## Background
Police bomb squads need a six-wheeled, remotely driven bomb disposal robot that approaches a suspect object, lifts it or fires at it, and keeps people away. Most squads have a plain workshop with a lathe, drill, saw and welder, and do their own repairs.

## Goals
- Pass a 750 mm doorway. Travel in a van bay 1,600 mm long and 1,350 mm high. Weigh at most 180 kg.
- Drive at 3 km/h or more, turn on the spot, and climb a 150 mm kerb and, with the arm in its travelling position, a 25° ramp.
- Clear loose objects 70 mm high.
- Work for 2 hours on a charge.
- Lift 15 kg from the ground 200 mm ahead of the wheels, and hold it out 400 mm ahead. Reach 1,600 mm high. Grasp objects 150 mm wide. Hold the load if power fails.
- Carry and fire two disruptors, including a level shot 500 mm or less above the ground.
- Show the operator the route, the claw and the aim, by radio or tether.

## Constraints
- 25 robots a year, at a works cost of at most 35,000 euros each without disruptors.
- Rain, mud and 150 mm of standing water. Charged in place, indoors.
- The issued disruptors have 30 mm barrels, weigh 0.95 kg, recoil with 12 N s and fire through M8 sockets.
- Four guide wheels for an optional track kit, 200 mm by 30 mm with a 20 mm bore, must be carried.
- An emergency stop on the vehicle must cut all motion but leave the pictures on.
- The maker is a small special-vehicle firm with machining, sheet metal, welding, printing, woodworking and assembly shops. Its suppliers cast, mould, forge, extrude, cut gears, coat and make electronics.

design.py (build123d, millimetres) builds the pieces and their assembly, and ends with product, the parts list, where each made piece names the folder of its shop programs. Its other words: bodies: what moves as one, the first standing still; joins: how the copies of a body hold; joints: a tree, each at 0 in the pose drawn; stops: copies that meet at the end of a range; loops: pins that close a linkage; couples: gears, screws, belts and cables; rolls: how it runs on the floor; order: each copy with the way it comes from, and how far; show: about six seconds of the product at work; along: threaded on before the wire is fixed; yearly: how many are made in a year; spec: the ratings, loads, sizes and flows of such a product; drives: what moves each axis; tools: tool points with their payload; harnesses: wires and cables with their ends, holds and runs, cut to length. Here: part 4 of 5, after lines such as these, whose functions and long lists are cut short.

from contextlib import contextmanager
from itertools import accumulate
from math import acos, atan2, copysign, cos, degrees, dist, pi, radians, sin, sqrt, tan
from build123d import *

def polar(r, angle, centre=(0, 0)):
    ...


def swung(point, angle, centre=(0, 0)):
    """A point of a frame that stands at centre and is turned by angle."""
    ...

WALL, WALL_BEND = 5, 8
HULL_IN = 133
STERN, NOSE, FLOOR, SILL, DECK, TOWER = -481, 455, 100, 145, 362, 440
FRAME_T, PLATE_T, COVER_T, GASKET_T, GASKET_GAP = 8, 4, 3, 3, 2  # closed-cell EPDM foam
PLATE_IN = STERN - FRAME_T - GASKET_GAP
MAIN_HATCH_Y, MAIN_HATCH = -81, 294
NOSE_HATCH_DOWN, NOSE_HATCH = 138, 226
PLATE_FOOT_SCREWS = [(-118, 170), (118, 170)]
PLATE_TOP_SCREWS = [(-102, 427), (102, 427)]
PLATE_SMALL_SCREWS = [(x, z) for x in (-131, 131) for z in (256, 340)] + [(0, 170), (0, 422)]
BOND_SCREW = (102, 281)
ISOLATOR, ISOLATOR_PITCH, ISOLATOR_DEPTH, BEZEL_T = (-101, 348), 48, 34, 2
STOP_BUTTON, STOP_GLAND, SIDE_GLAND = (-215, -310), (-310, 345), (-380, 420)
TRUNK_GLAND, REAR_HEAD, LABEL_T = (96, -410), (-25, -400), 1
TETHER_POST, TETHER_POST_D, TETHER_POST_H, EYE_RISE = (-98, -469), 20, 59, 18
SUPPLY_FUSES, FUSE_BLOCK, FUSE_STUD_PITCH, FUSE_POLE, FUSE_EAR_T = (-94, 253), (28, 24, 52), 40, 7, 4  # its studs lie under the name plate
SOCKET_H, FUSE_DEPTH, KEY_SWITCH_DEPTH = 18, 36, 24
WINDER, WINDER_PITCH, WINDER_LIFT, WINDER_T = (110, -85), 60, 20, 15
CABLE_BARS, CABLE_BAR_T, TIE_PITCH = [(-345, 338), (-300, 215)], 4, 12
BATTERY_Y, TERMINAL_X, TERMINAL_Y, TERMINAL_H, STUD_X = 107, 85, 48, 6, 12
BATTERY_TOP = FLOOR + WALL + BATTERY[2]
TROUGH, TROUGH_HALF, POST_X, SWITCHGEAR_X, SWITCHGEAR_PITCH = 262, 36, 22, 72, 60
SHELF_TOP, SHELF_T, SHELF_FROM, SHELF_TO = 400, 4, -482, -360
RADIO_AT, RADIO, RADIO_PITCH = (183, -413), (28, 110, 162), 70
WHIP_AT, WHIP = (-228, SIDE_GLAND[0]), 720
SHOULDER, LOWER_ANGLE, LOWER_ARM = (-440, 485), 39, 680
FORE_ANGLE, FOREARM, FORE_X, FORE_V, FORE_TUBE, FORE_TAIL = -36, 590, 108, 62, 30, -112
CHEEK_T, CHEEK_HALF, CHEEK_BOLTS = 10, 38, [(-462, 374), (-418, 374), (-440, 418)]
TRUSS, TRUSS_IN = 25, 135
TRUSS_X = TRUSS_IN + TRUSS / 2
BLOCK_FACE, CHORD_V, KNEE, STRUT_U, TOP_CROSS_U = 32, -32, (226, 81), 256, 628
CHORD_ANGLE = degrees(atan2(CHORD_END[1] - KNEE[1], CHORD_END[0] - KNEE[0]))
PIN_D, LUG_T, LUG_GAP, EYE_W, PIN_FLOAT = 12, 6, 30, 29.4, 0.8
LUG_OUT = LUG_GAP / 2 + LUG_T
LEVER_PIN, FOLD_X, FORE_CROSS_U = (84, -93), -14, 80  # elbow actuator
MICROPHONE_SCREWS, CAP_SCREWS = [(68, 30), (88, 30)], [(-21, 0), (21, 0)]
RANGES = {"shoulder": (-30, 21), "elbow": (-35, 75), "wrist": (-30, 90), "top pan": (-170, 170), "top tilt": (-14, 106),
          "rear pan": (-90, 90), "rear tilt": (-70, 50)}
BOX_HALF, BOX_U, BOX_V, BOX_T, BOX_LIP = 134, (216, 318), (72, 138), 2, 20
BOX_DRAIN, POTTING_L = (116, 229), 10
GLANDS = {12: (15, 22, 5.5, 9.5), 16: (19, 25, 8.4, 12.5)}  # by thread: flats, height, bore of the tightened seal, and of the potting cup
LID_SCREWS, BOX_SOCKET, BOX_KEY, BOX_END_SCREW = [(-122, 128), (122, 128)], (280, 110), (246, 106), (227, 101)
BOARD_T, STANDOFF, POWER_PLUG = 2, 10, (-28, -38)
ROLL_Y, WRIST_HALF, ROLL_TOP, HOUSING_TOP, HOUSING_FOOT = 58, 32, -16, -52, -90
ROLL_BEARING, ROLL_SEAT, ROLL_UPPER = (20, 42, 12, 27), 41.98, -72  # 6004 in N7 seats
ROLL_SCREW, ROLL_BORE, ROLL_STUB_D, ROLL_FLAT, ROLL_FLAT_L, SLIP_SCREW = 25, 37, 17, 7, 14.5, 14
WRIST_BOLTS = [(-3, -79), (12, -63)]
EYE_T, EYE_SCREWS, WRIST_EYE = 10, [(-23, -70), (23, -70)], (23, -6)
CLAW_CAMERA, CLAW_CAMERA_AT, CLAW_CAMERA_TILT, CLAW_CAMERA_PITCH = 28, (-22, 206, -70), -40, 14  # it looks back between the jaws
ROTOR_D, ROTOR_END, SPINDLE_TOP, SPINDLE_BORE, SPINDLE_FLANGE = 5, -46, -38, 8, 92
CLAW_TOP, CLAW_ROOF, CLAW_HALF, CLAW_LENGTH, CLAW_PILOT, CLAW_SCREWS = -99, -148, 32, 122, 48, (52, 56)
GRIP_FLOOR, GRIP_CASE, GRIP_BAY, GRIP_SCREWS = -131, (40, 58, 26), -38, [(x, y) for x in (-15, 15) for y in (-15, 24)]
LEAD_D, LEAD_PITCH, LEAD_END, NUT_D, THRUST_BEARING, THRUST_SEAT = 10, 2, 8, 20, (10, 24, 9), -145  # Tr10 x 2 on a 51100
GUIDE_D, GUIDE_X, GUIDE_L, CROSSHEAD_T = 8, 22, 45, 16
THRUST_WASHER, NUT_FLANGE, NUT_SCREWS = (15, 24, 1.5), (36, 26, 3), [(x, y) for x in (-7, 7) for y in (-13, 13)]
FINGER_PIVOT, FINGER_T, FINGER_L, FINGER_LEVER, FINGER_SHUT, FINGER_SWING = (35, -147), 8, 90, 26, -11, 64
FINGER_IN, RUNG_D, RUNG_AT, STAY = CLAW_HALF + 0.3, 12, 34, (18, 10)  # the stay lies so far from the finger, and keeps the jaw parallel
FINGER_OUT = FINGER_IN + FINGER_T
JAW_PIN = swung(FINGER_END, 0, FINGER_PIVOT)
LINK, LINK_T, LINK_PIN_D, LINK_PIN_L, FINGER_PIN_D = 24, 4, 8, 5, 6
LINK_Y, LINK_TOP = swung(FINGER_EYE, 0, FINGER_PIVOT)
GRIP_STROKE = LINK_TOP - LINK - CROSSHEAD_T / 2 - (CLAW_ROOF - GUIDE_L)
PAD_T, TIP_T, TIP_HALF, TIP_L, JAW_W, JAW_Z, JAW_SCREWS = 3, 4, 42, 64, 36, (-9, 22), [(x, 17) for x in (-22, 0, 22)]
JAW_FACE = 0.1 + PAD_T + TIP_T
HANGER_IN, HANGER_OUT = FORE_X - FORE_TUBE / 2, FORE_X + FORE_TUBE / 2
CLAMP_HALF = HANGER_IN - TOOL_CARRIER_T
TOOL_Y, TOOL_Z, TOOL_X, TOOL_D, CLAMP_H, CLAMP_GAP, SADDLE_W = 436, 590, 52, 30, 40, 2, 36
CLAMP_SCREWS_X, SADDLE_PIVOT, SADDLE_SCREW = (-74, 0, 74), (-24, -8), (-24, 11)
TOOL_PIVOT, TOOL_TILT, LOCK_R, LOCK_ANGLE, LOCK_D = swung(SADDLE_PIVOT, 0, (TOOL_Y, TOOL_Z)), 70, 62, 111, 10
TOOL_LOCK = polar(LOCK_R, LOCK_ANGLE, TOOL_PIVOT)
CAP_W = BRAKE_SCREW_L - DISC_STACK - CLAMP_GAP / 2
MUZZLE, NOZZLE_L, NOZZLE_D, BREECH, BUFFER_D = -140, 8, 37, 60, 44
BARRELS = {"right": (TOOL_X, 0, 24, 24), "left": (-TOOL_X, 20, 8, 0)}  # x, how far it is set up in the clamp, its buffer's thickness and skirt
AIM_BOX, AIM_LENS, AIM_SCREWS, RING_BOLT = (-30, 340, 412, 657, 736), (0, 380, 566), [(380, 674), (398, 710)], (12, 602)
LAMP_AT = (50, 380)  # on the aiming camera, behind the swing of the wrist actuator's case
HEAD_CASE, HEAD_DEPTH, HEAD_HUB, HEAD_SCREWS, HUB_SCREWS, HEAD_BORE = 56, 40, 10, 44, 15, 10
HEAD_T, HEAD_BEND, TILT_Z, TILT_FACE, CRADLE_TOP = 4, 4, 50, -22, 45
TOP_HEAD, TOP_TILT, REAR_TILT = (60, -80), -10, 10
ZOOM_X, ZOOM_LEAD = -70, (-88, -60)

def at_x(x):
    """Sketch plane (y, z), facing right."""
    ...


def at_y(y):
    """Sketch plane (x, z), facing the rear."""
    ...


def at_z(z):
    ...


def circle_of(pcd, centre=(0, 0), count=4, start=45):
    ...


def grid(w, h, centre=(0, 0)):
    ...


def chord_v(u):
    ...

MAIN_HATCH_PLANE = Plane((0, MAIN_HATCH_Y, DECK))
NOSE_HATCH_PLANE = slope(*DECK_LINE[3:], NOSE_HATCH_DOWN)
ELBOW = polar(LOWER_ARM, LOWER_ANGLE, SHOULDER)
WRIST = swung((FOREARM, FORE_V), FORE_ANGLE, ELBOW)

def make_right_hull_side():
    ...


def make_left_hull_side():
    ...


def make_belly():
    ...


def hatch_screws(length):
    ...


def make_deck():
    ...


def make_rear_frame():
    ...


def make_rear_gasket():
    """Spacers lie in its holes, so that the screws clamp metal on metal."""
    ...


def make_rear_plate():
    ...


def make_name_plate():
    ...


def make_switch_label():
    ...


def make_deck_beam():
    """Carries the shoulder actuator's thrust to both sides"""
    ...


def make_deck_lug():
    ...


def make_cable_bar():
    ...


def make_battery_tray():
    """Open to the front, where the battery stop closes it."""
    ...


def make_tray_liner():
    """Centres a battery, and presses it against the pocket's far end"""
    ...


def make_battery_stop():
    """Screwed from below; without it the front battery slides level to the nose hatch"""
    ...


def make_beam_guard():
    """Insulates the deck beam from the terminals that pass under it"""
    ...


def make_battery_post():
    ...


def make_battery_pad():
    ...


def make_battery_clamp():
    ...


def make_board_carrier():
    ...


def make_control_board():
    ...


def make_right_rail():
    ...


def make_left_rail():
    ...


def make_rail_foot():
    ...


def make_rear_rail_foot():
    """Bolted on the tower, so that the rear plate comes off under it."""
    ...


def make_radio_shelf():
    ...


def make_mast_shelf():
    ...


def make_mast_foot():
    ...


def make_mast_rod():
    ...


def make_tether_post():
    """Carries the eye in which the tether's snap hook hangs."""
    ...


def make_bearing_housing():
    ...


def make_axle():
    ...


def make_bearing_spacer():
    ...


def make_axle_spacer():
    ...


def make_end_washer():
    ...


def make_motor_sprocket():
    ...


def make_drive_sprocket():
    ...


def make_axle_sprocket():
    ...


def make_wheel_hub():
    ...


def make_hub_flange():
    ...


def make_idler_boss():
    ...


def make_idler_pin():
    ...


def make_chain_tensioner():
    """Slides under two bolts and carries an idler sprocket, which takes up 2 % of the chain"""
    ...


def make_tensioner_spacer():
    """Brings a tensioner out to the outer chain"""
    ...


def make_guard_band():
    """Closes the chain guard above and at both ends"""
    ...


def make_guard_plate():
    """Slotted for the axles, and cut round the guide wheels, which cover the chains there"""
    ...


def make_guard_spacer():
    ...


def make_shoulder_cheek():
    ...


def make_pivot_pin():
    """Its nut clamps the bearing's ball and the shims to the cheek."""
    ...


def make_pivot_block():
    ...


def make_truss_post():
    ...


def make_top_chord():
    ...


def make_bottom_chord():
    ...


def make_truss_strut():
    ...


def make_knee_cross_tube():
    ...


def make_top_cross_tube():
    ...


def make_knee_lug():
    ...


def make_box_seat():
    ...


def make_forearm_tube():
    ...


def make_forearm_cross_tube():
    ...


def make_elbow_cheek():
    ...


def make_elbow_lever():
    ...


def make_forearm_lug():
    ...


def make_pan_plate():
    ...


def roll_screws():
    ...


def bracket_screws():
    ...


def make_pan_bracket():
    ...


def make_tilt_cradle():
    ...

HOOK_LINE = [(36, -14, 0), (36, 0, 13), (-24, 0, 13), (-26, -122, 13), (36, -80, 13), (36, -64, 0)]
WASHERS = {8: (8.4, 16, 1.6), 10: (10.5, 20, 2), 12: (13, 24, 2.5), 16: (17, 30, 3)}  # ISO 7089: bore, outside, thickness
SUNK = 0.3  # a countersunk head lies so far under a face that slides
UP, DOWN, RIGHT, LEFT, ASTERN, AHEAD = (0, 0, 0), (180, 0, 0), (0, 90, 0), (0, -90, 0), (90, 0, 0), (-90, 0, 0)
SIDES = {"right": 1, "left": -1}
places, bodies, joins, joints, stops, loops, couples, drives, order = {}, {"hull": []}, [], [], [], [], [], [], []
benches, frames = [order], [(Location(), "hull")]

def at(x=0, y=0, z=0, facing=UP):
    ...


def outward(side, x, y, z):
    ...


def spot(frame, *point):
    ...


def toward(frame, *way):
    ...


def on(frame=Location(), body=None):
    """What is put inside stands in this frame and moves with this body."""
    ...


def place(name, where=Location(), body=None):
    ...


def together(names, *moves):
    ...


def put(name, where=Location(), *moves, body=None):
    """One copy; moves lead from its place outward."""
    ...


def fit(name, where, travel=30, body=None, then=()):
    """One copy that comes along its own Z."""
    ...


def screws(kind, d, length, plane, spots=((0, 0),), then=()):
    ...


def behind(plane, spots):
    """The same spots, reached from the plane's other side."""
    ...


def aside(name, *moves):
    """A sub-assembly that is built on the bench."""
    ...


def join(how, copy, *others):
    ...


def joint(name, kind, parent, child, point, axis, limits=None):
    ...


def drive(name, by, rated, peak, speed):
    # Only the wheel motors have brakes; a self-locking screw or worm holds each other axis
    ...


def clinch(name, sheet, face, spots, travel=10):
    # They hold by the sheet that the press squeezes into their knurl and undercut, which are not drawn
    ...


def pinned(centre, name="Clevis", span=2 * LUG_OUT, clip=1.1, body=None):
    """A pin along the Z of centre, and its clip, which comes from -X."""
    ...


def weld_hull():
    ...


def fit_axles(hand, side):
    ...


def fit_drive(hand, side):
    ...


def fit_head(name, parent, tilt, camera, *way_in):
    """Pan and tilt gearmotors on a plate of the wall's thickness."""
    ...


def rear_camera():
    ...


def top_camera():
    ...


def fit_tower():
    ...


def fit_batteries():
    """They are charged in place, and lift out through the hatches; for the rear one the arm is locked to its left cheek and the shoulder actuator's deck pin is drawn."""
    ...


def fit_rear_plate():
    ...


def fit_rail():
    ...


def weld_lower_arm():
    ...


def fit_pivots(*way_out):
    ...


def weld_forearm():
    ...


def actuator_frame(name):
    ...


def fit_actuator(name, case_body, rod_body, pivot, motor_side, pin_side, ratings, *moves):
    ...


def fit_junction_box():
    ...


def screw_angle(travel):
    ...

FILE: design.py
def fit_grip_drive():
    """1.8 N m on the screw pull the crosshead up with 2 kN, which is 250 to 400 N at each jaw; the guide screws' heads are its home."""
    head, stroke = at(z=LINK_TOP - LINK), round(GRIP_STROKE - 0.05, 1)
    joint("grip", "slide", "claw", "crosshead", (0, 0, CLAW_ROOF), (0, 0, -1), (0, stroke))
    joint("grip screw", "hinge", "claw", "grip screw", (0, 0, THRUST_SEAT), (0, 0, 1), (0, screw_angle(stroke)))
    with on(head, "crosshead"), aside("crosshead", (0, 0, -55)):
        put("Crosshead")
        nut = fit("Lead nut", at(), -25)
        screws("Button screw", 3, 8, *behind(at_z(-CROSSHEAD_T / 2 - NUT_FLANGE[2]), NUT_SCREWS))
    together([place("Thrust bearing seat", at(z=THRUST_SEAT)), place("Thrust bearing ring", at(z=THRUST_SEAT + 6), "grip screw")], (0, 0, 50))
    screw = fit("Lead screw", at(), 110, "grip screw")
    benches[-1][-1] |= {"lead": LEAD_PITCH, "at": spot(frames[-1][0], 0, 0, THRUST_SEAT)}
    fit("Thrust washer", at(z=GRIP_FLOOR - THRUST_WASHER[2]), 40)  # leads the thrust of opening from the screw's collar into the gear case
    drive("grip screw", together([place("Grip gearmotor", at(z=GRIP_FLOOR)), place("Grip output", at(z=GRIP_FLOOR), "grip screw")], (0, 0, 50)), 1.8, 2.7, 540)
    screws("Cap screw", 4, 30, at_z(GRIP_FLOOR + GRIP_CASE[2] - 4), GRIP_SCREWS)
    couples.append({"follows": "grip", "drive": "grip screw", "ratio": LEAD_PITCH / 360, "between": [nut, screw]})
    for x in (-GUIDE_X, GUIDE_X):
        fit("Guide screw", at(x, 0, CLAW_ROOF, DOWN), 60)


def fit_jaw(name):
    finger, jaw = f"{name} finger", f"{name} jaw"
    stay_pivot, stay_pin, rung = swung(STAY, 0, FINGER_PIVOT), swung(STAY, 0, JAW_PIN), polar(RUNG_AT, FINGER_SHUT - 90, FINGER_PIVOT)

    def pin(centre, body, clip_from):
        pinned(at(0, *centre, RIGHT) * Rot(0, 0, clip_from), "Finger", 2 * FINGER_OUT, 0.7, body)

    with on(body=finger), aside(finger, (0, 60, -30)):
        put("Finger rung", at(0, *rung, RIGHT))
        for side, x in ((1, FINGER_IN), (-1, -FINGER_OUT)):
            put("Finger", at(x, *FINGER_PIVOT), (side * 20, 0, 0))
            screws("Button screw", 6, 20, outward(side, FINGER_OUT, *rung))
    pin(FINGER_PIVOT, "claw", 180)
    with on(at(z=JAW_PIN[1]), jaw), aside(jaw, (0, 0, -50)):
        put("Jaw")
        tip = put("Claw tip", at(), (0, -20, 0))
        screws("Cap screw", 4, 40, *behind(at_y(JAW_FACE + JAW_W), JAW_SCREWS))
        join("glue", put("Jaw pad", at(), (0, -20, 0)), tip)
    pin(JAW_PIN, jaw, 180)
    joint(finger, "hinge", "claw", finger, (0, *FINGER_PIVOT), (1, 0, 0))
    joint(jaw, "hinge", finger, jaw, (0, *JAW_PIN), (1, 0, 0))
    for number, (side, x) in enumerate(((1, FINGER_IN), (-1, -FINGER_OUT)), 1):
        stay = f"{name} stay {number}"
        put("Jaw stay", at(x, *stay_pivot, (FINGER_SHUT, 0, 0)), (side * 20, 0, 0), body=stay)
        joint(stay, "hinge", "claw", stay, (side * FINGER_IN, *stay_pivot), (1, 0, 0))
        loops.append({"between": [stay, jaw], "at": spot(frames[-1][0], side * FINGER_IN, *stay_pin), "axis": [1, 0, 0]})
    pin(stay_pivot, "claw", -90)
    pin(stay_pin, jaw, -90)
    for number, side in enumerate(SIDES.values(), 1):
        link = f"{name} link {number}"
        put("Grip link", at(side * (FINGER_OUT + LINK_PIN_L / 2) - LINK_T / 2, LINK_Y, LINK_TOP), (side * 20, 0, 0), body=link)
        fit("Link screw", outward(side, FINGER_OUT, LINK_Y, LINK_TOP), 15, finger)
        fit("Link screw", outward(side, FINGER_OUT, LINK_Y, LINK_TOP - LINK), 15, "crosshead")
        joint(link, "hinge", "crosshead", link, (side * FINGER_OUT, LINK_Y, LINK_TOP - LINK), (1, 0, 0))
        loops.append({"between": [link, finger], "at": spot(frames[-1][0], side * FINGER_OUT, LINK_Y, LINK_TOP), "axis": [1, 0, 0]})


def build_claw():
    put("Claw body")
    fit_grip_drive()
    for name, turn in (("front", 0), ("rear", 180)):
        with on(Rot(0, 0, turn)):
            fit_jaw(name)
    fit("Roll spindle", at())
    screws("Countersunk screw", 5, 16, at_z(HOUSING_FOOT - 2), grid(*CLAW_SCREWS))


def build_wrist():
    put("Wrist housing")
    with on(at(y=ROLL_Y)):
        joint("claw roll", "hinge", "wrist", "claw", (0, 0, HOUSING_FOOT), (0, 0, 1))
        for z, way in ((HOUSING_FOOT, -30), (ROLL_UPPER, 30)):
            together([place("Roll bearing outer", at(z=z)), place("Roll bearing inner", at(z=z), "claw")], (0, 0, way))
            if z == HOUSING_FOOT:
                fit("Roll spacer", at(z=z + ROLL_BEARING[2]), 40, "claw")
        with on(body="claw"):
            with aside("claw", (0, 0, -60)):
                build_claw()
            join("press", "Wrist housing-1", "Roll bearing outer-1", "Roll bearing outer-2")
            join("press", "Roll spindle-1", "Roll bearing inner-1", "Roll bearing inner-2")  # against a tube on the upper inner ring
            fit("Spindle nut", at(z=ROLL_UPPER + ROLL_BEARING[2]))  # 20 N m
    drive("claw roll", together([place("Roll gearmotor"), place("Roll output", at(0, ROLL_Y, HOUSING_TOP), "claw")], (0, 0, 30)), 20, 30, 48)
    screws("Cap screw", 4, 40, at_z(ROLL_TOP - 3), roll_screws())
    with aside("slip ring", (0, 0, 40)):
        _, rotor = together([place("Slip ring", at(0, ROLL_Y, ROLL_TOP)), place("Slip ring rotor", at(0, ROLL_Y, ROLL_TOP), "claw")])
        join("press", fit("Rotor sleeve", at(0, ROLL_Y, ROTOR_END), -12, "claw"), rotor, "Roll spindle-1")  # it turns the rotor, and pulls out by hand
    screws("Button screw", 3, 8, at_z(ROLL_TOP + 2), circle_of(2 * SLIP_SCREW, (0, ROLL_Y), 2, 90))
    seat = ROLL_Y + WRIST_HALF + EYE_T
    put("Tow eye", at(y=seat), (0, 20, 0))
    put("Camera bracket", at(), (0, 20, 0))
    for x, z in EYE_SCREWS:
        fit("Washer", at(x, seat + HEAD_T, z, AHEAD))
    screws("Hex bolt", 8, 30, *behind(at_y(seat + HEAD_T + WASHERS[8][2]), EYE_SCREWS))
    put("Claw camera", at(*CLAW_CAMERA_AT, (CLAW_CAMERA_TILT, 0, 0)), (30, 0, 0))
    screws("Button screw", 4, 10, *behind(at_x(CLAW_CAMERA_AT[0] - CLAW_CAMERA / 2 - HEAD_T), bracket_screws()))
    for side in SIDES.values():
        put("Wrist plate", at(side * (LUG_GAP + LUG_T) / 2 - LUG_T / 2), (side * 3, 0, 0), (0, -100, 0))
    screws("Hex bolt", 8, 55, at_x(LUG_OUT), WRIST_BOLTS)
    for bolt in WRIST_BOLTS:
        fit("Lock nut", at(-LUG_OUT, *bolt, LEFT), 16)


def fit_recoil_brake():
    """Each shoulder screw seats on the saddle and sets its discs to 2 kN. A barrel then slides at 0.9 kN wet (friction 0.15) and 2.1 kN dry (0.35),
    which takes up a shot's 76 J in 84 or 36 mm"""
    saddle = put("Tool saddle", at(), (-5, 0, 0), (0, 80, 0))
    screws("Countersunk screw", 8, 25, at_x(HANGER_IN - SUNK), [SADDLE_SCREW])
    for hand, (x, lift, thick, _) in BARRELS.items():
        barrel = put("Tool barrel", at(x, 0, lift), (0, 60, 0), body=f"{hand} barrel")
        join("glue", fit(f"{hand.capitalize()} buffer", at(x, 0, -CLAMP_H / 2), MUZZLE), saddle)
        fit("Tool nozzle", at(x, 0, lift + MUZZLE), -15, f"{hand} barrel")
        joint(f"{hand} recoil", "slide", "tool carrier", f"{hand} barrel", (x, 0, 0), (0, 0, 1), (-lift, -CLAMP_H / 2 - thick - MUZZLE - NOZZLE_L - lift))
        joints[-1]["holds_by"] = ["Tool cap-1", barrel]
    put("Tool cap", at(), (0, 50, 0))
    for x in CLAMP_SCREWS_X:
        fit("Disc spring stack", at(x, CAP_W, 0, AHEAD))
        fit("Brake screw", at(x, -CLAMP_GAP / 2, 0, AHEAD), 70)


def fit_tool_mount():
    """The tilt is set before a run and locked by both bolts. At full tilt, with the shoulder down and the claw folded up, the barrels lie level
    415 mm above the ground"""
    with on(body="tool carrier"):
        with aside("tool carrier", (-350, 0, 0)):
            carrier = put("Tool carrier", at(CLAMP_HALF))
            lock = fit("Tilt lock bolt", at(0, *TOOL_LOCK, (LOCK_ANGLE, 0, 0)) * at(CLAMP_HALF, facing=LEFT), 70, "forearm")
            together([place("Aiming camera"), place("Work lamp", at(*LAMP_AT, AIM_BOX[4]))], (-30, 0, 0), (0, -120, 0))
            screws("Countersunk screw", 6, 20, at_x(HANGER_IN - SUNK), AIM_SCREWS)
            fit("Lanyard ring", at(RING_BOLT[0], AIM_LENS[1] - 16, RING_BOLT[1], ASTERN), 12)
            with on(at(0, TOOL_Y, TOOL_Z)):
                fit_recoil_brake()
        fit("Tilt pivot washer", at(HANGER_OUT, *TOOL_PIVOT, RIGHT))
        fit("Tilt pivot bolt", at(HANGER_OUT + WASHERS[12][2], *TOOL_PIVOT, RIGHT), 70)
    fit("Tilt lock washer", at(HANGER_OUT, *TOOL_LOCK, RIGHT))
    fit("Tilt lock nut", at(HANGER_OUT + WASHERS[10][2], *TOOL_LOCK, RIGHT))
    joint("tool tilt", "hinge", "forearm", "tool carrier", (HANGER_IN, *TOOL_PIVOT), (1, 0, 0), (0, TOOL_TILT))
    joints[-1]["holds_by"] = [carrier, "Tool hanger-1"]
    stops.extend({"joint": "tool tilt", "at": end, "between": [carrier, lock]} for end in (0, TOOL_TILT))


def pot_glands():
    """Each gland that passes more than one jacket."""
    for gland, potting, d in (("Large gland", "Large potting", 16), ("Potted gland", "Small potting", 12)):
        for number, frame in enumerate(places[gland], 1):
            cup = f"{gland}-{number}"
            copy = place(potting, frame * at(z=GLANDS[d][1] - POTTING_L), next(body for body, held in bodies.items() if cup in held))
            order.append({"put": [join("glue", copy, cup)], "in_place": "poured"})


def close_up():
    for name, plane, length, lift, moves in (("Main", MAIN_HATCH_PLANE, MAIN_HATCH, 50, [(0, 0, 5), (320, 0, 0)]),
                                             ("Nose", NOSE_HATCH_PLANE, NOSE_HATCH, 120, [(0, 0, 70), (0, 400, 0)])):
        with on(plane.location):
            put(f"{name} gasket", at(), *moves)
            with on(at(z=GASKET_GAP)), aside(f"{name.lower()} cover", *moves):
                cover = put(f"{name} cover")
                if name == "Main":
                    clinch("Winder nut", cover, *behind(at_z(0), circle_of(WINDER_PITCH, (WINDER[0], WINDER[1] - MAIN_HATCH_Y), 2, 90)))
            for side in SIDES.values():
                spots = [(x, y) for x, y in hatch_screws(length) if (x > 0) == (side > 0)]
                screws("Button screw", 4, 10, at_z(GASKET_GAP + COVER_T), spots, [(0, 0, lift), (side * 400, 0, 0)])
    with on(at(*WINDER, DECK + GASKET_GAP + COVER_T + WINDER_LIFT)):
        feet = circle_of(WINDER_PITCH, count=2, start=90)
        for foot in feet:
            put("Winder post", at(*foot, -WINDER_LIFT), (0, 0, 50), (300, 0, 0))
        put("Line winder", at(), (0, 0, 30), (300, 0, 0))
        screws("Cap screw", 6, 45, at_z(WINDER_T), feet, [(300, 0, 0)])
    with on(LOWER_FRAME, "lower arm"):
        with aside("junction lid", (0, 0, 30)):
            join("glue", put("Junction lid"), fit("Lid gasket", at(z=BOX_V[1] - GASKET_T), -30))
        screws("Button screw", 4, 10, at_y(BOX_U[0] - BOX_T), LID_SCREWS, then=[(0, -60, 75)])
        screws("Button screw", 4, 10, *behind(at_y(BOX_U[1] + BOX_T), LID_SCREWS), then=[(0, -60, 75)])
    fit("Eye bolt", at(*TETHER_POST, TOWER + TETHER_POST_H, (0, 0, 90)))
    with on(at(*TETHER_POST, TOWER + TETHER_POST_H + EYE_RISE - 5.95, (-50.5, 0, 0))):
        join("linked", put("Snap hook", at(), (0, -4.5, 9.4), (-48, 0, 0), (0, -120, 0)), "Eye bolt-1")
        put("Hook gate", at(HOOK_LINE[-1][0], 0, HOOK_LINE[-1][1]), (0, -60, 0))


LOWER_FRAME, FORE_FRAME, WRIST_FRAME = at(0, *SHOULDER, (LOWER_ANGLE, 0, 0)), at(0, *ELBOW, (FORE_ANGLE, 0, 0)), at(FORE_X, *WRIST)
REAR_HEAD_FRAME = at(*REAR_HEAD, TOWER - WALL)
TOP_HEAD_FRAME = FORE_FRAME * at(*TOP_HEAD, FORE_V + FORE_TUBE / 2 - WALL - 4)
rolling, rod_lengths = [], {}

with aside("hull"):
    weld_hull()
# Housings, gearmotors, cheeks, switches and screws that pass the hull are bedded in sealant, which is not drawn
for stage in (fit_axles, fit_drive):
    for hand_and_side in SIDES.items():
        stage(*hand_and_side)
fit_tower()
fit_batteries()
fit_rail()
with on(REAR_HEAD_FRAME):
    fit_head("rear", "hull", REAR_TILT, rear_camera, (0, 0, -36), (0, -150, 0))
for spacer, spots in (("Plate spacer", PLATE_FOOT_SCREWS + PLATE_TOP_SCREWS), ("Small plate spacer", PLATE_SMALL_SCREWS)):
    join("glue", "Rear frame-1", *[fit(spacer, at(x, STERN - FRAME_T, z, ASTERN)) for x, z in spots])
put("Rear gasket", at(y=STERN - FRAME_T), (0, -30, 0))
fit_rear_plate()
with on(LOWER_FRAME):
    joint("shoulder", "hinge", "hull", "lower arm", (0, 0, 0), (1, 0, 0), RANGES["shoulder"])
    with on(body="lower arm"), aside("lower arm", (0, 200, 100)):
        weld_lower_arm()
    fit_pivots((0, 0, 250))
with on(FORE_FRAME, "forearm"):
    joint("elbow", "hinge", "lower arm", "forearm", (0, 0, 0), (1, 0, 0), RANGES["elbow"])
    with aside("forearm", (0, 40, 150)):
        weld_forearm()
        put("Microphone", at(HULL_IN), (60, 0, 0))
        screws("Button screw", 4, 16, *behind(at_x(HULL_IN - CHEEK_T), MICROPHONE_SCREWS), then=[(0, 0, -200)])
    fit_pivots((0, 0, -300), (400, 0, 0))
# The arm's torques hold at each actuator's shortest lever: shoulder 90, elbow 66 and wrist 28 mm
fit_actuator("elbow", "forearm", "lower arm", ELBOW, 0, -1, (240, 260, 8), (0, 0, 90))
fit_actuator("shoulder", "lower arm", "hull", SHOULDER, -90, 1, (520, 540, 6), (0, 40, 57), (0, 360, 170))
with on(WRIST_FRAME, "wrist"):
    joint("wrist", "hinge", "forearm", "wrist", (0, 0, 0), (1, 0, 0), RANGES["wrist"])
    with aside("wrist", (0, 80, 0)):
        build_wrist()
    pinned(at(facing=RIGHT))
fit_actuator("wrist", "forearm", "wrist", WRIST, None, 1, (52, 56, 15), (0, 0, 80))
with on(body="forearm"):
    fit_tool_mount()
with on(TOP_HEAD_FRAME, "forearm"):
    fit_head("top", "forearm", TOP_TILT, top_camera, (0, 0, -12), (0, -100, 0))
with on(LOWER_FRAME, "lower arm"):
    fit_junction_box()
fit("Video transmitter", at(*RADIO_AT, SHELF_TOP))
screws("Button screw", 4, 12, *behind(at_z(SHELF_TOP - SHELF_T), circle_of(RADIO_PITCH, RADIO_AT, 2, 90)))
fit("Whip aerial", at(*WHIP_AT, SHELF_TOP))
screws("Hex bolt", 8, 16, at(*WHIP_AT, SHELF_TOP - SHELF_T, DOWN))
pot_glands()
close_up()


# ---------------------------------------------------------------- wiring

def axis_nets(name):
    return [f"{name}_A", f"{name}_B", "SENSOR_3V3", f"{name}_POT", "GND"]


def wheel_nets(hand):
    return ["BRAKE_24V", f"{hand}_BRAKE", "SENSOR_3V3", f"{hand}_ENC1", f"{hand}_ENC2", "GND"]


# Each board's plugs: family, place on the board, and the nets from pin 1 on
TRUNK = ["+12V", "ARM_A", "ARM_B", "ARMING_ON", "GND", "AUDIO", "ARM_VIDEO", "GND"]
# The arm has one return, the heavy one: at the control board no core of the trunk's signals lies on ground
TRUNK_START = ["TRUNK_12V", "TRUNK_A", "TRUNK_B", "ARMING_ON", "ARM_AUDIO_RETURN", "ARM_AUDIO", "ARM_VIDEO", "ARM_SCREEN"]
GRIP_NETS = ["GRIP_A", "GRIP_B", "SENSOR_3V3", "GRIP_ENC1", "GRIP_ENC2", "GND"]
RING_NETS = GRIP_NETS[:2] + GRIP_NETS  # two ways for each pole of the motor: 1.45 A a way at the bridge's limit
CONTROL_PLUGS = {
    "J1": ("Mega-Fit", POWER_PLUG, ["BOARD_BATTERY", "BOARD_SWITCHED", None, "GND"]),
    "J2": ("Mini-Fit", (56, 33), TRUNK_START),
    "J3": ("Micro-Fit", (-54, 19), wheel_nets("LEFT")),
    "J4": ("Micro-Fit", (68, 16), wheel_nets("RIGHT")),
    "J5": ("XH", (75, -29), ["STAGE_TX", "STAGE_RX", "GND"]),
    "J6": ("Micro-Fit", (-73, 30), ["+24V_LOGIC", "STOP", "STOP", "COIL"]),
    "J7": ("XH", (-30, 36), axis_nets("REAR_PAN")),
    "J8": ("XH", (-4, 36), axis_nets("REAR_TILT") + ["+12V", "REAR_VIDEO", "GND"]),
    "J9": ("XH", (26, 36), ["+12V", "GND", "RADIO_VIDEO", "AUDIO"]),
    "J10": ("XH", (-52, 36), ["TETHER_A", "TETHER_B", "GND", "AUDIO", "TETHER_VIDEO", "GND"]),
    "J11": ("Mini-Fit", (-72, -22.55), ["CHARGE", "GND"]),
}
ARM_PLUGS = {
    "J1": ("Mini-Fit", (58, 29), TRUNK),
    "J2": ("Mini-Fit", (56, -22), ["LIFT_A", None, "LIFT_B", "SENSOR_3V3", "LIFT_POT", "GND"]),
    "J3": ("Mini-Fit", (36, -1), ["FOLD_A", None, "FOLD_B", "SENSOR_3V3", "FOLD_POT", "GND"]),
    "J4": ("Micro-Fit", (-70, -10), axis_nets("WRIST") + axis_nets("ROLL") + RING_NETS),
    "J5": ("Micro-Fit", (-78, 12), axis_nets("PAN") + axis_nets("TILT") + ["+12V", "LAMP", "AIM_VIDEO", "GND", "+12V", "GND", "CLAW_VIDEO", "GND"]),
    "J6": ("XH", (-40, -4), ["+12V", "ZOOM", "ZOOM_VIDEO", "GND", "GND"]),
    "J7": ("XH", (84, -4), ["+12V", "AUDIO", "GND"]),
    "J8": ("XT60", (56, 14), ["GND", "+24V"]),
    "J9": ("XH", (84, 6), ["FIRING_24V", "KEYED"]),
    "J10": ("Micro-Fit", (-113, 31), ["RIGHT_SHOT", "GND", "LEFT_SHOT", "RIGHT_RETURN", "GND", "LEFT_RETURN"]),
}

# Rails. BATTERY: two 12 V batteries in series, 70 A fuse, isolator. SWITCHED: behind the contactor; it feeds the drive stage (2 x 21 A), the arm's
#   +24V (23 A, by the 25 A fuse in the deck) and the control board's +24V (5 A fuse: brakes and rear head). +24V_LOGIC (3 A fuse, ahead of the contactor)
#   feeds +3V3 (1 A) and +12V (2 A: cameras, lamp, microphone, transmitter and the arm board's +3V3), so that video and radio stay on after a stop.
#   Both of the board's supplies leave the heavy cables by 10 A fuses on the rear plate. The charger feeds the batteries through the isolator, by a 7.5 A
#   fuse and diodes that keep its socket dead; with the isolator off, nothing behind it is live.
# Control board: wheel motors by the drive stage (J5); their brakes and encoders J3, J4; stop button in series with the contactor's coil and
#   the watchdog's switch J6; rear pan J7; rear tilt and camera J8; transmitter J9; tether J10; charger J11; aerial J12; trunk signals J2.
# Arm board: trunk signals J1, power J8; shoulder J2 (10 A, 15 A fuse) and elbow J3 (6.7 A, 10 A fuse) on BTN8982 bridges; wrist, roll and grip (through the
#   slip ring) J4, top pan and tilt J5 on DRV8871 bridges, each with its sensor on the same plug; aiming camera, lamp and claw camera J5; zoom camera J6; microphone socket J7.
# Firing: +24V, 3 A fuse, key switch (J9), arming relay (worked by the control board over a core of its own), 10 ohms, and a relay for each barrel
#   (worked by the arm board), 2 A to J10. At rest each relay shorts its barrel's two leads and parts both from the supply.
SUPPLY_AMPS, WHEEL_AMPS, ARM_AMPS = 68, 21, 23
SERVICE_LOOP = 55  # with it the rear plate draws back 100 mm, and a hand reaches its plugs
harnesses, HULL_FRAME = [], Location()
X, Y, Z = (1, 0, 0), (0, 1, 0), (0, 0, 1)
STUD_Z, STAGE_Y, ISOLATOR_Y = BATTERY_TOP + TERMINAL_H, PLATE_IN + 24, PLATE_IN + ISOLATOR_DEPTH
# These units come with leads, which are threaded through the hollow shaft before they are crimped or spliced
THREADED = {"by": "solder", "pitch": 1.3, "fitted_in_place": True}
COLOURS = {"GND": "black", "+24V": "red", "24V": "red", "+12V": "orange", "3V3": "violet", "A": "brown", "B": "blue", "POT": "white", "ENC1": "white", "ENC2": "green"}


def lead(copy, point, out, frame=HULL_FRAME, by="lead", **words):
    return {"on": copy, "by": by, "at": spot(frame, *point), "out": toward(frame, *out), **words}


def stud(copy, x, y, *out, stacked=0):
    return lead(copy, (x, y, STUD_Z + stacked), (*out, 0), by="ring M6", row=Z)


def fuse_terminal(point, out):
    return lead("Arm fuse-1", point, out, places["Arm fuse"][0], "screw", amps=32, mm2=10)


def isolator_stud(side, out, stacked=0):
    return lead("Isolator-1", (ISOLATOR[0] + side * STUD_X, ISOLATOR_Y + stacked, ISOLATOR[1]), out, by="ring M6", row=Y)


def supply_terminal(pole, end):
    point = (SUPPLY_FUSES[0] + pole * FUSE_POLE, PLATE_IN + FUSE_BLOCK[1] - 6, SUPPLY_FUSES[1] + end * FUSE_BLOCK[2] / 2)
    return lead("Supply fuses-1", point, (0, 0, end), by="screw", amps=30, mm2=10)


def stage_terminal(x, z, by="screw"):
    return lead("Drive stage-1", (x, STAGE_Y, z), Y, by=by, row=X, **({"pitch": 8, "amps": 76, "mm2": 16} if by == "screw" else {}))


def plug(board, ref, **words):
    return {"board": f"{board} board-1", "ref": ref, "fitted_in_place": True, "keyed": "by labels", **({"by": "SMA"} if ref == "J12" else {}), **words}


def gland(size, number, **words):
    frame = places[f"{size} gland"][number - 1]
    return {"by": f"{size} gland-{number}", "at": spot(frame, 0, 0, 8), "along": toward(frame, *Z), **words}


def tie(copy, point, along, frame=HULL_FRAME):
    return {"tie": copy, "at": spot(frame, *point), "along": toward(frame, *along)}


def bar_tie(number, bridge, d):
    y, z = CABLE_BARS[number - 1]
    return tie(f"Cable bar-{number}", (bridge * TIE_PITCH, y, z + CABLE_BAR_T + d / 2 + 0.2), Y)


def run(*via, frame=HULL_FRAME, cover=None):
    via = [spot(frame, *v) if isinstance(v, tuple) else v for v in via]
    return {"via": via, "cover": cover} if cover else via

def cores(nets, start, end, pins, heavy="AWG26 PTFE", amps=0.3, first=1, light="AWG26 PTFE"):
    """Wires from these pins of a board's plug to a unit; the two to a motor are heavy, and video runs in coax with the next pin as its screen."""
    wires, cables, pins = [], [], list(pins)
    for k, pin in enumerate(pins, first):
        net = nets[pin - 1]
        motor = net.endswith(("_A", "_B"))
        if net.endswith("VIDEO"):
            cables.append({"kind": "RG178 coax", "d": 1.8, "from": start, "to": end,
                           "cores": [[net, str(pin), str(k), "white", 0.02], ["GND", str(pin + 1), str(k + 1), "black", 0.5]]})
        elif not (pin > 1 and str(nets[pin - 2]).endswith("VIDEO")):
            wires.append([net, f"{start}.{pin}", f"{end}.{k}", f"{heavy if motor else light} {COLOURS.get(net.split('_')[-1], 'yellow')}",
                          amps if motor else 1 if net in ("+12V", "BRAKE_24V", "GND") and light != "AWG30 PTFE" else 0.5 if net.endswith("BRAKE") else 0.05])
    return wires + cables


def harness(name, after, ends, holds, runs, conductors):
    harnesses.append({"name": name, "after": after, "ends": ends, "holds": holds, "runs": runs,
                      "wires": [c for c in conductors if isinstance(c, list)], "cables": [c for c in conductors if isinstance(c, dict)]})


def power_lead(name, net, a, b, *way, held=None, amps=SUPPLY_AMPS):
    harness(name, "Rear gasket-1", {"a": a, "b": b}, {"bar": bar_tie(*held, 6.5)} if held else {}, [run("a", *way, "b")],
            [[net, "a.1", "b.1", f"10 mm2 silicone {'black' if net == 'GND' else 'red'}", amps]])


def control_lead(name, ref, unit, way, holds=None, conductors=None):
    nets = CONTROL_PLUGS[ref][2] if conductors is None else ()
    harness(name, "Rear gasket-1", {"ctl": plug("Control", ref), "unit": unit}, holds or {}, [run("ctl", way[0] + SERVICE_LOOP, *way[1:], "unit")],
            conductors or cores(nets, "ctl", "unit", range(1, len(nets) + 1)))


def wire_hull():
    row = BATTERY_Y - TERMINAL_Y
    power_lead("Battery link", "MIDDLE", stud("Battery-1", TERMINAL_X, -row, -1, 0), stud("Battery-2", TERMINAL_X, row, -1, 0), 180, (34, -30, 336), (34, 30, 336))
    power_lead("Fuse lead", "PLUS", stud("Battery-2", -TERMINAL_X, row, 0, -1), stud("Main fuse-1", -SWITCHGEAR_X - STUD_X, 0, 0, 1), 38)
    power_lead("Isolator feed", "FUSED_PLUS", stud("Main fuse-1", STUD_X - SWITCHGEAR_X, 0, 0, -1), isolator_stud(-1, Z),
               340, (-62, -90, 328), (-76, -200, 342), "bar", 165 + SERVICE_LOOP, (-96, -395, 370), (-110, -432, 398), held=(1, -7))
    power_lead("Contactor feed", "BATTERY", stud("Contactor-1", SWITCHGEAR_X - STUD_X, 0, -0.4, -0.9), isolator_stud(1, Z),
               370, (5, -100, 336), (-55, -210, 343), "bar", 165 + SERVICE_LOOP, (-78, -395, 370), (-87, -432, 398), held=(1, -6))
    power_lead("Drive feed", "SWITCHED", stud("Contactor-1", SWITCHGEAR_X + STUD_X, 0, -0.2, -1), stage_terminal(8, 212),
               360, (55, -85, 325), (14, -185, 322), (12, -240, 250), "bar", 215 + SERVICE_LOOP, (10, -375, 272), held=(2, 1), amps=SUPPLY_AMPS - ARM_AMPS)
    power_lead("Arm feed", "SWITCHED", stud("Contactor-1", SWITCHGEAR_X + STUD_X, 0, 0.6, -0.8, stacked=1.2), fuse_terminal((0, 9.5, -24), Y), 318, (116, -70, 336), (112, -230, 342))
    power_lead("Drive return", "GND", stud("Battery-1", -TERMINAL_X, -row, 0.6, -0.8), stage_terminal(-6, 212),
               290, (-14, -185, 321), (-12, -240, 250), "bar", 215 + SERVICE_LOOP, (-9, -375, 272), held=(2, -1))
    for (hand, side), ref, x, loop in zip(SIDES.items(), ("J4", "J3"), (26, -24), ((76, -405, 368), (-58, -405, 358))):
        motor = f"Drive gearmotor-{1 if side > 0 else 2}"
        harness(f"{hand.capitalize()} motor", "Rear gasket-1", {"motor": lead(motor, (side * 50.2, -380, 253.2), (-side, 0, -1)), "stage": stage_terminal(x, 228)}, {},
                [run("motor", 145 + SERVICE_LOOP, (side * 27, -388, 212), (x, -425, 200), "stage")],
                [[f"{hand.upper()}_{pole}", f"motor.{k}", f"stage.{k}", f"4 mm2 silicone {COLOURS[pole]}", WHEEL_AMPS] for k, pole in enumerate("AB", 1)])
        control_lead(f"{hand.capitalize()} brake and encoder", ref, lead(motor, (side * 82, -428, 323), Z), (130, loop))
    for name, net, start, pole, way in (("Battery tap", "BATTERY", isolator_stud(1, (-0.25, 0, -1), 1.2), -1, [62]),
                                        ("Switched tap", "SWITCHED", stage_terminal(-22, 256), 1, [150, (-26, -440, 270), (-55, -452, 300), (-76, -468, 312)])):
        harness(name, "@rear plate", {"rail": start, "fuse": supply_terminal(pole, 1)}, {}, [run("rail", *way, "fuse")], [[net, "rail.1", "fuse.1", "10 mm2 silicone red", 6]])
    harness("Board supply", "@rear plate", {"ctl": plug("Control", "J1"), "stage": stage_terminal(0, 256), "battery": supply_terminal(-1, -1), "switched": supply_terminal(1, -1)}, {},
            [run("ctl", 95, (0, -425, 282), "stage"), run("ctl", 210, (-18, -425, 290), (-45, -452, 245), (-66, -466, 205), (-92, -472, 200), "battery"),
             run("ctl", 180, (-20, -428, 292), (-48, -454, 250), (-66, -468, 215), (-80, -472, 208), "switched")],
            [["BOARD_BATTERY", "ctl.1", "battery.1", "AWG12 silicone red", 6], ["BOARD_SWITCHED", "ctl.2", "switched.1", "AWG12 silicone red", 2],
             ["GND", "ctl.4", "stage.1", "AWG12 silicone black", 6]])
    harness("Hull bond", "@rear plate", {"stage": stage_terminal(56, 226), "hull": lead("Terminal nut-1", (BOND_SCREW[0], PLATE_IN, BOND_SCREW[1]), (-1, 0, 0), by="ring M6", row=Y)}, {},
            [run("stage", 125, (42, -448, 245), (55, -468, 281), "hull")], [["CHASSIS", "stage.1", "hull.1", "AWG16 silicone green-yellow"]])
    control_lead("Drive command", "J5", stage_terminal(84, 226, "JST XH 3"), (115, (98, -452, 295), (86, -452, 245)))
    harness("Stop circuit", "Rear gasket-1", {"ctl": plug("Control", "J6"), "coil": lead("Contactor-1", (SWITCHGEAR_X - 23, 0, 305), (-1, 0, 0)),
                                              "button": lead("Stop contact-1", (STOP_BUTTON[0] + 15, STOP_BUTTON[1], 360), X, by="screw", row=Y, pitch=3, fitted_in_place=True)}, {"bar": bar_tie(1, -4, 6), "gland": gland("Small", 3)},
            [run("ctl", 170 + SERVICE_LOOP, (-66, -410, 400), "bar", 380, (-30, -200, 335), (15, -40, 326), "coil"), run("bar", 130, (-60, -316, 356), (-95, -310, 356), "gland", 59, "button")],
            [["STOP", "ctl.3", "coil.1", "AWG22 PTFE yellow", 0.2], ["COIL", "ctl.4", "coil.2", "AWG22 PTFE yellow", 0.2],
             {"kind": "2x0.5 cable", "d": 4.8, "from": "ctl", "to": "button", "cores": [["+24V_LOGIC", "1", "1", "brown", 0.2], ["STOP", "2", "2", "blue", 0.2]]}])
    control_lead("Rear pan", "J7", lead("Head gearmotor-1", (HEAD_CASE / 2, 0, -25), X, REAR_HEAD_FRAME), (130, (10, -430, 368), (32, -405, 390)))
    nets, tilted = CONTROL_PLUGS["J8"][2], places["Rear camera"][0]
    harness("Rear head", "Rear gasket-1", {"ctl": plug("Control", "J8"), "tilt": lead("Head gearmotor-2", (-2, 0, TILT_Z - HEAD_CASE / 2), (0, 0, -1), REAR_HEAD_FRAME, **THREADED),
                                           "camera": lead("Rear camera-1", (34, 0, 10), X, tilted, **THREADED)},
            {"bracket": tie("Pan bracket-1", (27, 0, HEAD_HUB + HEAD_T + 2), X, REAR_HEAD_FRAME)},
            [run("ctl", 200 + SERVICE_LOOP, (25, -30, -85), (-2, 0, -60), (-2, 0, -20), "tilt", frame=REAR_HEAD_FRAME),
             run("ctl", 225 + SERVICE_LOOP, (28, -30, -88), (0, 0, -60), (0, 0, 5), (12, 0, 18), "bracket", frame=REAR_HEAD_FRAME),
             run("bracket", 125, (62, 0, 60), "camera", frame=REAR_HEAD_FRAME, cover="sleeve")],
            cores(nets, "ctl", "tilt", range(1, 6)) + [[net, f"ctl.{k + 5}", f"camera.{k}", f"AWG28 PTFE {COLOURS.get(net, 'yellow')}", 0.2] for k, net in enumerate(nets[5:], 1)])
    control_lead("Transmitter", "J9", lead("Video transmitter-1", (RADIO_AT[0] - RADIO[0] / 2, *SIDE_GLAND), (-1, 0, 0), after="Video transmitter-1"),
                 (200, (50, -400, 385), (80, -370, 412), "gland", 23), {"gland": gland("Small", 1)},
                 [{"kind": "4x0.25 screened cable", "d": 4.8, "from": "ctl", "to": "unit",
                   "cores": [[net, str(k), str(k), COLOURS.get(net, "white"), 0.5] for k, net in enumerate(CONTROL_PLUGS["J9"][2], 1)]}])
    control_lead("Aerial", "J12", lead("Whip aerial-1", (WHIP_AT[0] + 12, *SIDE_GLAND), X, by="SMA", after="Whip aerial-1", fitted_in_place=True),
                 (215, (-42, -395, 356), (-75, -368, 402), "gland", 56), {"gland": gland("Small", 2)}, [{"kind": "RG58 coax", "d": 4.9, "from": "ctl", "to": "unit", "amps": 0.1}])
    tether, charger = (lead(f"{name}-1", (0, 0, -12), (0, 0, -1), places[name][0]) for name in ("Tether socket", "Charge socket"))
    control_lead("Tether", "J10", tether, (178, (-26, -410, 315), "bar", 80), {"bar": bar_tie(1, -3, 4)})
    control_lead("Charger", "J11", charger, (166, (-20, -440, 335), (14, -400, 356), (-8, -368, 346), "bar", 75), {"bar": bar_tie(1, -1, 4.6)},
                 [["CHARGE", "ctl.1", "unit.1", "AWG18 silicone red", 6], ["GND", "ctl.2", "unit.3", "AWG18 silicone black", 6]])


def chord_tie(number, u, d, outside=False):
    x = TRUSS_X + ((TRUSS + d) / 2 + 0.3) * (1 if outside else -1)
    return tie(f"Top chord-{number}", (x if number == 1 else -x, u, chord_v(u)), (0, *polar(1, CHORD_ANGLE)), LOWER_FRAME)


def cross_tie(x, angle, d):
    return tie("Top cross tube-1", (x, *polar((TRUSS + d) / 2 + 0.3, CHORD_ANGLE + angle, (TOP_CROSS_U, chord_v(TOP_CROSS_U)))), X, LOWER_FRAME)


def forearm_tie(u, d):
    return tie("Forearm tube-1", (FORE_X, u, FORE_V - (FORE_TUBE + d) / 2 - 0.3), Y, FORE_FRAME)


def wire_arm():
    def inside(*via):
        return run(*via, frame=LOWER_FRAME)

    def sleeved(*via, frame=LOWER_FRAME, colour="grey"):
        return run(*via, frame=frame, cover=f"{colour} sleeve")

    def trunk_net(pin):
        return f"{TRUNK_START[pin - 1]}>{TRUNK[pin - 1]}"

    harness("Trunk", "Rear gasket-1", {"ctl": plug("Control", "J2"), "fuse": fuse_terminal((0, 0, -FUSE_DEPTH), (0, 0, -1)), "stage": stage_terminal(30, 256),
                                       "arm": plug("Arm", "J1", after="Arm board-1"), "power": plug("Arm", "J8", after="Arm board-1")},
            {"deck": gland("Large", 1), "box": gland("Large", 2, after="Arm board-1")},
            [run("ctl", 150 + SERVICE_LOOP, (92, -415, 362), (100, -392, 388), "deck", cover="ties"),
             run("fuse", 165, (106, -360, 362), (96, -400, 385), "deck"), run("stage", 245 + SERVICE_LOOP, (28, -435, 290), (45, -420, 345), (90, -410, 385), "deck"),
             sleeved("deck", 300, (96, 40, 60), (96, 115, 112), "box"), inside("box", 85, (84, 246, 122), "arm"), inside("box", 95, (84, 252, 124), "power")],
            [["+24V", "fuse.1", "power.2", "2.5 mm2 silicone red", ARM_AMPS], ["GND", "stage.1", "power.1", "2.5 mm2 silicone black", ARM_AMPS]]
            + [[trunk_net(1), "ctl.1", "arm.1", "AWG22 PTFE orange", 1.3], ["ARMING_ON", "ctl.4", "arm.4", "AWG26 PTFE yellow", 0.05]]
            + [{"kind": kind, "d": d, "from": "ctl", "to": "arm", "cores": [[trunk_net(pin), str(pin), str(pin), colour, 0.05] for pin, colour in zip(pins, ("white", "green"))]}
               for kind, d, pins in (("2x0.14 twisted robot cable", 2.4, (2, 3)), ("2x0.14 twisted robot cable", 2.4, (6, 5)), ("RG178 coax", 1.8, (7, 8)))])
    harness("Shoulder actuator", "Arm board-1", {"arm": plug("Arm", "J2", amps=13), "unit": lead("Shoulder actuator-1", (33, 54, 0), X, actuator_frame("shoulder"))}, {"box": gland("Potted", 4)},
            [inside("arm", 115, (85, 296, 126), "box"), sleeved("box", 255, (116, 280, -50), (116, 215, -60), "unit", colour="black")],
            cores(ARM_PLUGS["J2"][2], "arm", "unit", (1, 3, 4, 5, 6), "AWG16 silicone", 10))  # Mini-Fit Plus HCS contacts
    harness("Elbow actuator", "Arm board-1", {"arm": plug("Arm", "J3"), "unit": lead("Elbow actuator-1", (-30, 54, 0), (-1, 0, 0), actuator_frame("elbow"))},
            {"box": gland("Potted", 2), "chord": chord_tie(1, 520, 5.5), "cross": cross_tie(-50, -90, 5.5)},
            [inside("arm", 78, (40, 284, 124), "box"), sleeved("box", 232, "chord", 245, (70, 618, -12), "cross", 170, (-105, 595, -48), "unit")],
            cores(ARM_PLUGS["J3"][2], "arm", "unit", (1, 3, 4, 5, 6), "AWG16 silicone", 6.7))
    harness("Zoom camera", "Arm board-1", {"arm": plug("Arm", "J6"), "unit": lead("Zoom camera-1", (*ZOOM_LEAD, -24), (0, 0, -1), places["Zoom camera"][0])}, {"box": gland("Potted", 1)},
            [inside("arm", 72, (-44, 285, 112), "box"), sleeved("box", 610, (-50, 520, 20), (-40, 640, 90), "unit")],
            [[net, f"arm.{k}", f"unit.{k}", f"AWG22 flex {COLOURS.get(net, 'white')}", 0.4] for k, net in enumerate(ARM_PLUGS["J6"][2], 1)])  # video is twisted with a ground
    harness("Microphone socket", "Arm board-1", {"arm": plug("Arm", "J7"), "unit": lead("Microphone socket-1", (0, 0, -12), (0, 0, -1), places["Microphone socket"][0])}, {},
            [inside("arm", 55, (95, 275, 112), "unit")], cores(ARM_PLUGS["J7"][2], "arm", "unit", range(1, 4)))
    harness("Microphone", "Arm board-1", {"box": lead("Microphone socket-1", (0, 0, SOCKET_H), Z, places["Microphone socket"][0], "M12 3"), "unit": lead("Microphone-1", (170, 56, 44), (0, -1, 0), FORE_FRAME)},
            {"knee": chord_tie(1, 420, 4, True), "top": chord_tie(1, 560, 4, True)},
            [inside("box", 200, (212, 320, 88), (172, 380, 58), "knee", 143, "top", 210, (186, 650, 32), "unit")],
            [{"kind": "3x0.14 screened robot cable", "d": 4, "from": "box", "to": "unit",
              "cores": [[net, str(k), str(k), COLOURS.get(net, "white"), 0.05] for k, net in enumerate(ARM_PLUGS["J7"][2], 1)]}])
    harness("Arming switch", "Arm board-1", {"arm": plug("Arm", "J9"), "unit": lead("Arming switch-1", (0, 7, 4 - KEY_SWITCH_DEPTH), Y, places["Arming switch"][0])}, {},
            [inside("arm", 50, (96, 264, 108), "unit")], [[net, f"arm.{k}", f"unit.{k}", "AWG22 PTFE red", 2] for k, net in enumerate(ARM_PLUGS["J9"][2], 1)])
    firing, over = ARM_PLUGS["J10"][2], FORE_V + FORE_TUBE / 2 + 3
    harness("Firing lines", "Arm board-1",
            {"arm": plug("Arm", "J10"), **{hand: lead(f"Tool barrel-{k}", (0, 0, BREECH), Z, places["Tool barrel"][k - 1], "M8 3", exit=[-0.3 * SIDES[hand], 0.95, 0],
                                                      fitted_in_place=True, keyed="by labels") for k, hand in enumerate(BARRELS, 1)}},
            {"box": gland("Potted", 3), "knee": chord_tie(2, 460, 5.6, True), "top": chord_tie(2, 585, 5.6, True),
             **{name: tie("Forearm cross tube-1", (x, FORE_CROSS_U, over), X, FORE_FRAME) for name, x in (("cheek", -70), ("root", 40))},
             **{name: tie("Forearm tube-1", (HANGER_IN - 3, u, FORE_V + v), Y, FORE_FRAME) for name, u, v in (("tube", 205, 8), ("lug", 268, -10), ("hanger", 400, -10))}},
            [inside("arm", 110, (-116, 262, 122), "box", 168, (-135, 368, 98), (-166, 402, 70), "knee", 128, "top"),
             sleeved("top", 335, (-182, 680, 20), spot(FORE_FRAME, -150, 70, 92), "cheek", colour="black"),  # over the cheek's edge
             run("cheek", 120, (FOLD_X, FORE_CROSS_U, over + 10), "root", 155, (84, 120, 76), "tube", frame=FORE_FRAME),
             run("tube", 67, "lug", 133, "hanger"),
             run("hanger", 385, (85, 520, 660), (35, 560, 640), (5, 505, 660), "right"), run("hanger", 380, (85, 530, 660), (30, 580, 660), (-5, 510, 680), "left")],
            [{"kind": "2x0.25 screened PTFE flex cable", "d": 2.8, "from": "arm", "to": hand,
              "cores": [[firing[pin - 1], str(pin), "1", "red", 0.1], [firing[pin + 2], str(pin + 3), "3", "black", 0.1]]} for hand, pin in zip(BARRELS, (1, 3))])  # screens on pins 2 and 5
    hand, head = ARM_PLUGS["J4"][2], ARM_PLUGS["J5"][2]
    harness("Forearm", "Arm board-1", {
        "hand": plug("Arm", "J4"), "head": plug("Arm", "J5"),
        "pan": lead("Head gearmotor-3", (HEAD_CASE / 2, 0, -32), X, TOP_HEAD_FRAME), "tilt": lead("Head gearmotor-4", (0, 0, TILT_Z - HEAD_CASE / 2), (0, 0, -1), TOP_HEAD_FRAME, **THREADED),
        "aim": lead("Aiming camera-1", (66, AIM_BOX[1], 715), (0, -1, 0)), "claw": lead("Claw camera-1", (0, -CLAW_CAMERA / 2, 0), (0, -1, 0), places["Claw camera"][0]),
        "wrist": lead("Wrist actuator-1", (15, 34, 0), X, actuator_frame("wrist")),
        "roll": lead("Roll gearmotor-1", (-66, ROLL_Y, -38), (-1, 0, 0), WRIST_FRAME), "ring": lead("Slip ring-1", (-38, ROLL_Y, ROLL_TOP + 3), (-1, 0, 0), WRIST_FRAME),
    }, {
        "box": gland("Large", 3), "chord": chord_tie(2, 555, 8), "cross": cross_tie(-62, 0, 8), "elbow": forearm_tie(-2, 8), "root": forearm_tie(120, 7),
        "tail": tie("Forearm tube-1", (FORE_X - FORE_TUBE / 2 - 2.4, -16, FORE_V - 8), Y, FORE_FRAME),
        "middle": forearm_tie(230, 7), "front": forearm_tie(450, 5.6), "motor": tie("Roll gearmotor-1", (-46, 14, ROLL_TOP + 3), Y, WRIST_FRAME),
        "bracket": tie("Camera bracket-1", (-38, 140, CLAW_CAMERA_AT[2] + CLAW_CAMERA / 2 + 2), Y, WRIST_FRAME),
    }, [
        inside("hand", 86, (-88, 282, 120), "box"), inside("head", 100, (-96, 272, 120), "box"),
        sleeved("box", 248, "chord", 155, (-124, 615, 42), (-98, 650, 28), "cross", 212, (20, 672, 20), (85, 700, 45), "elbow", 123, "root"),
        run("tail", 92, (104, -66, 38), "pan", frame=FORE_FRAME), run("tail", 215, (98, -55, 38), (102, -88, 28), (82, -92, 6), (60, -80, 24), (60, -80, 60), "tilt", frame=FORE_FRAME),
        *(sleeved(*via, frame=FORE_FRAME, colour="black") for via in (
            ("elbow", 104, (98, 28, 39), (80, 28, 48), (86, 6, 54), "tail"), ("root", 111, "middle", 232, (128, 318, 41), (128, 388, 41), "front", 195, (72, 540, 10), (62, 570, 24), "motor"),
            ("middle", 335, (100, 280, 0), (70, 290, -70), (50, 270, -40), "aim"), ("middle", 185, (135, 290, 45), (152, 335, 90), "wrist"))),
        *(sleeved(*via, frame=WRIST_FRAME, colour="black") for via in (("motor", 105, (-75, 46, -8), (-90, 56, -24), "roll"), ("motor", 66, (-62, 46, -8), "ring"),
            ("motor", 155, (-50, 85, -6), (-42, 112, -36), "bracket", 65, "claw"))),
    ], cores(hand, "hand", "wrist", range(1, 6), "AWG22 PTFE", 2.5) + cores(hand, "hand", "roll", range(6, 11), "AWG22 PTFE", 1.7)
        + cores(hand, "hand", "ring", range(11, 19), amps=1.45) + cores(head, "head", "pan", range(1, 6)) + cores(head, "head", "tilt", range(6, 11))
        + cores(head, "head", "aim", range(11, 15)) + cores(head, "head", "claw", range(15, 19)))
    bay = ROLL_Y - GRIP_CASE[0] / 2
    harness("Grip", "Roll gearmotor-1", {"ring": lead("Slip ring rotor-1", (0, ROLL_Y, ROTOR_END), (0, 0, -1), WRIST_FRAME, **THREADED | {"pitch": 0.9}),
                                          "unit": lead("Grip gearmotor-1", (0, bay, GRIP_FLOOR + 8), (0, -1, 0), WRIST_FRAME)}, {},
            [run("ring", 128, (0, ROLL_Y, CLAW_TOP + 6), (0, bay + 6, CLAW_TOP - 4), (-10, bay - 9, CLAW_TOP - 7), (12, bay - 12, CLAW_TOP - 16), "unit", frame=WRIST_FRAME)],
            [[net, start, f"unit.{GRIP_NETS.index(net) + 1}", *rest] for net, start, _, *rest in cores(RING_NETS, "ring", "unit", range(1, 9), "AWG28 PTFE", 1.45, light="AWG30 PTFE")])


wire_hull()
wire_arm()


def copies(name, piece):
    return [where * piece for where in places[name]]


if __name__ == "__main__":
    assembly = Compound(children=[
        *copies("Belly", make_belly()),  # Belly
        *copies("Battery tray", make_battery_tray()),  # Battery tray
        *copies("Right hull side", make_right_hull_side()),  # Right hull side
        *copies("Idler boss", make_idler_boss()),  # Idler boss
        *copies("Cable bar", make_cable_bar()),  # Cable bar
        *copies("Left hull side", make_left_hull_side()),  # Left hull side
        *copies("Deck beam", make_deck_beam()),  # Deck beam
        *copies("Deck", make_deck()),  # Deck
        *copies("Deck lug", make_deck_lug()),  # Deck lug
        *copies("Rear frame", make_rear_frame()),  # Rear frame
        *copies("Bearing housing", make_bearing_housing()),  # Bearing housing
        *copies("Bearing spacer", make_bearing_spacer()),  # Bearing spacer
        *copies("Axle", make_axle()),  # Axle
        *copies("End washer", make_end_washer()),  # End washer
        *copies("Motor sprocket", make_motor_sprocket()),  # Motor sprocket
        *copies("Drive sprocket", make_drive_sprocket()),  # Drive sprocket
        *copies("Axle sprocket", make_axle_sprocket()),  # Axle sprocket
        *copies("Axle spacer", make_axle_spacer()),  # Axle spacer
        *copies("Chain tensioner", make_chain_tensioner()),  # Chain tensioner
        *copies("Tensioner spacer", make_tensioner_spacer()),  # Tensioner spacer
        *copies("Guard spacer", make_guard_spacer()),  # Guard spacer
        *copies("Guard plate", make_guard_plate()),  # Guard plate
        *copies("Guard band", make_guard_band()),  # Guard band
        *copies("Idler pin", make_idler_pin()),  # Idler pin
        *copies("Wheel hub", make_wheel_hub()),  # Wheel hub
        *copies("Hub flange", make_hub_flange()),  # Hub flange
        *copies("Pan bracket", make_pan_bracket()),  # Pan bracket
        *copies("Tilt cradle", make_tilt_cradle()),  # Tilt cradle
        *copies("Shoulder cheek", make_shoulder_cheek()),  # Shoulder cheek
        *copies("Radio shelf", make_radio_shelf()),  # Radio shelf
        *copies("Mast shelf", make_mast_shelf()),  # Mast shelf
        *copies("Mast foot", make_mast_foot()),  # Mast foot
        *copies("Mast rod", make_mast_rod()),  # Mast rod
        *copies("Tether post", make_tether_post()),  # Tether post
        *copies("Beam guard", make_beam_guard()),  # Beam guard
        *copies("Battery stop", make_battery_stop()),  # Battery stop
        *copies("Battery post", make_battery_post()),  # Battery post
        *copies("Battery clamp", make_battery_clamp()),  # Battery clamp
        *copies("Battery pad", make_battery_pad()),  # Battery pad
        *copies("Tray liner", make_tray_liner()),  # Tray liner
        *copies("Rear gasket", make_rear_gasket()),  # Rear gasket
        *copies("Rear plate", make_rear_plate()),  # Rear plate
        *copies("Board carrier", make_board_carrier()),  # Board carrier
        *copies("Control board", make_control_board()),  # Control board
        *copies("Name plate", make_name_plate()),  # Name plate
        *copies("Switch label", make_switch_label()),  # Switch label
        *copies("Right rail", make_right_rail()),  # Right rail
        *copies("Left rail", make_left_rail()),  # Left rail
        *copies("Rear rail foot", make_rear_rail_foot()),  # Rear rail foot
        *copies("Rail foot", make_rail_foot()),  # Rail foot
        *copies("Bottom chord", make_bottom_chord()),  # Bottom chord
        *copies("Pivot block", make_pivot_block()),  # Pivot block
        *copies("Truss strut", make_truss_strut()),  # Truss strut
        *copies("Truss post", make_truss_post()),  # Truss post
        *copies("Top chord", make_top_chord()),  # Top chord
        *copies("Knee cross tube", make_knee_cross_tube()),  # Knee cross tube
        *copies("Knee lug", make_knee_lug()),  # Knee lug
        *copies("Top cross tube", make_top_cross_tube()),  # Top cross tube
        *copies("Box seat", make_box_seat()),  # Box seat
        *copies("Pivot pin", make_pivot_pin()),  # Pivot pin
        *copies("Forearm cross tube", make_forearm_cross_tube()),  # Forearm cross tube
        *copies("Elbow lever", make_elbow_lever()),  # Elbow lever
        *copies("Forearm tube", make_forearm_tube()),  # Forearm tube
        *copies("Elbow cheek", make_elbow_cheek()),  # Elbow cheek
        *copies("Pan plate", make_pan_plate()),  # Pan plate
        *copies("Forearm lug", make_forearm_lug()),  # Forearm lug
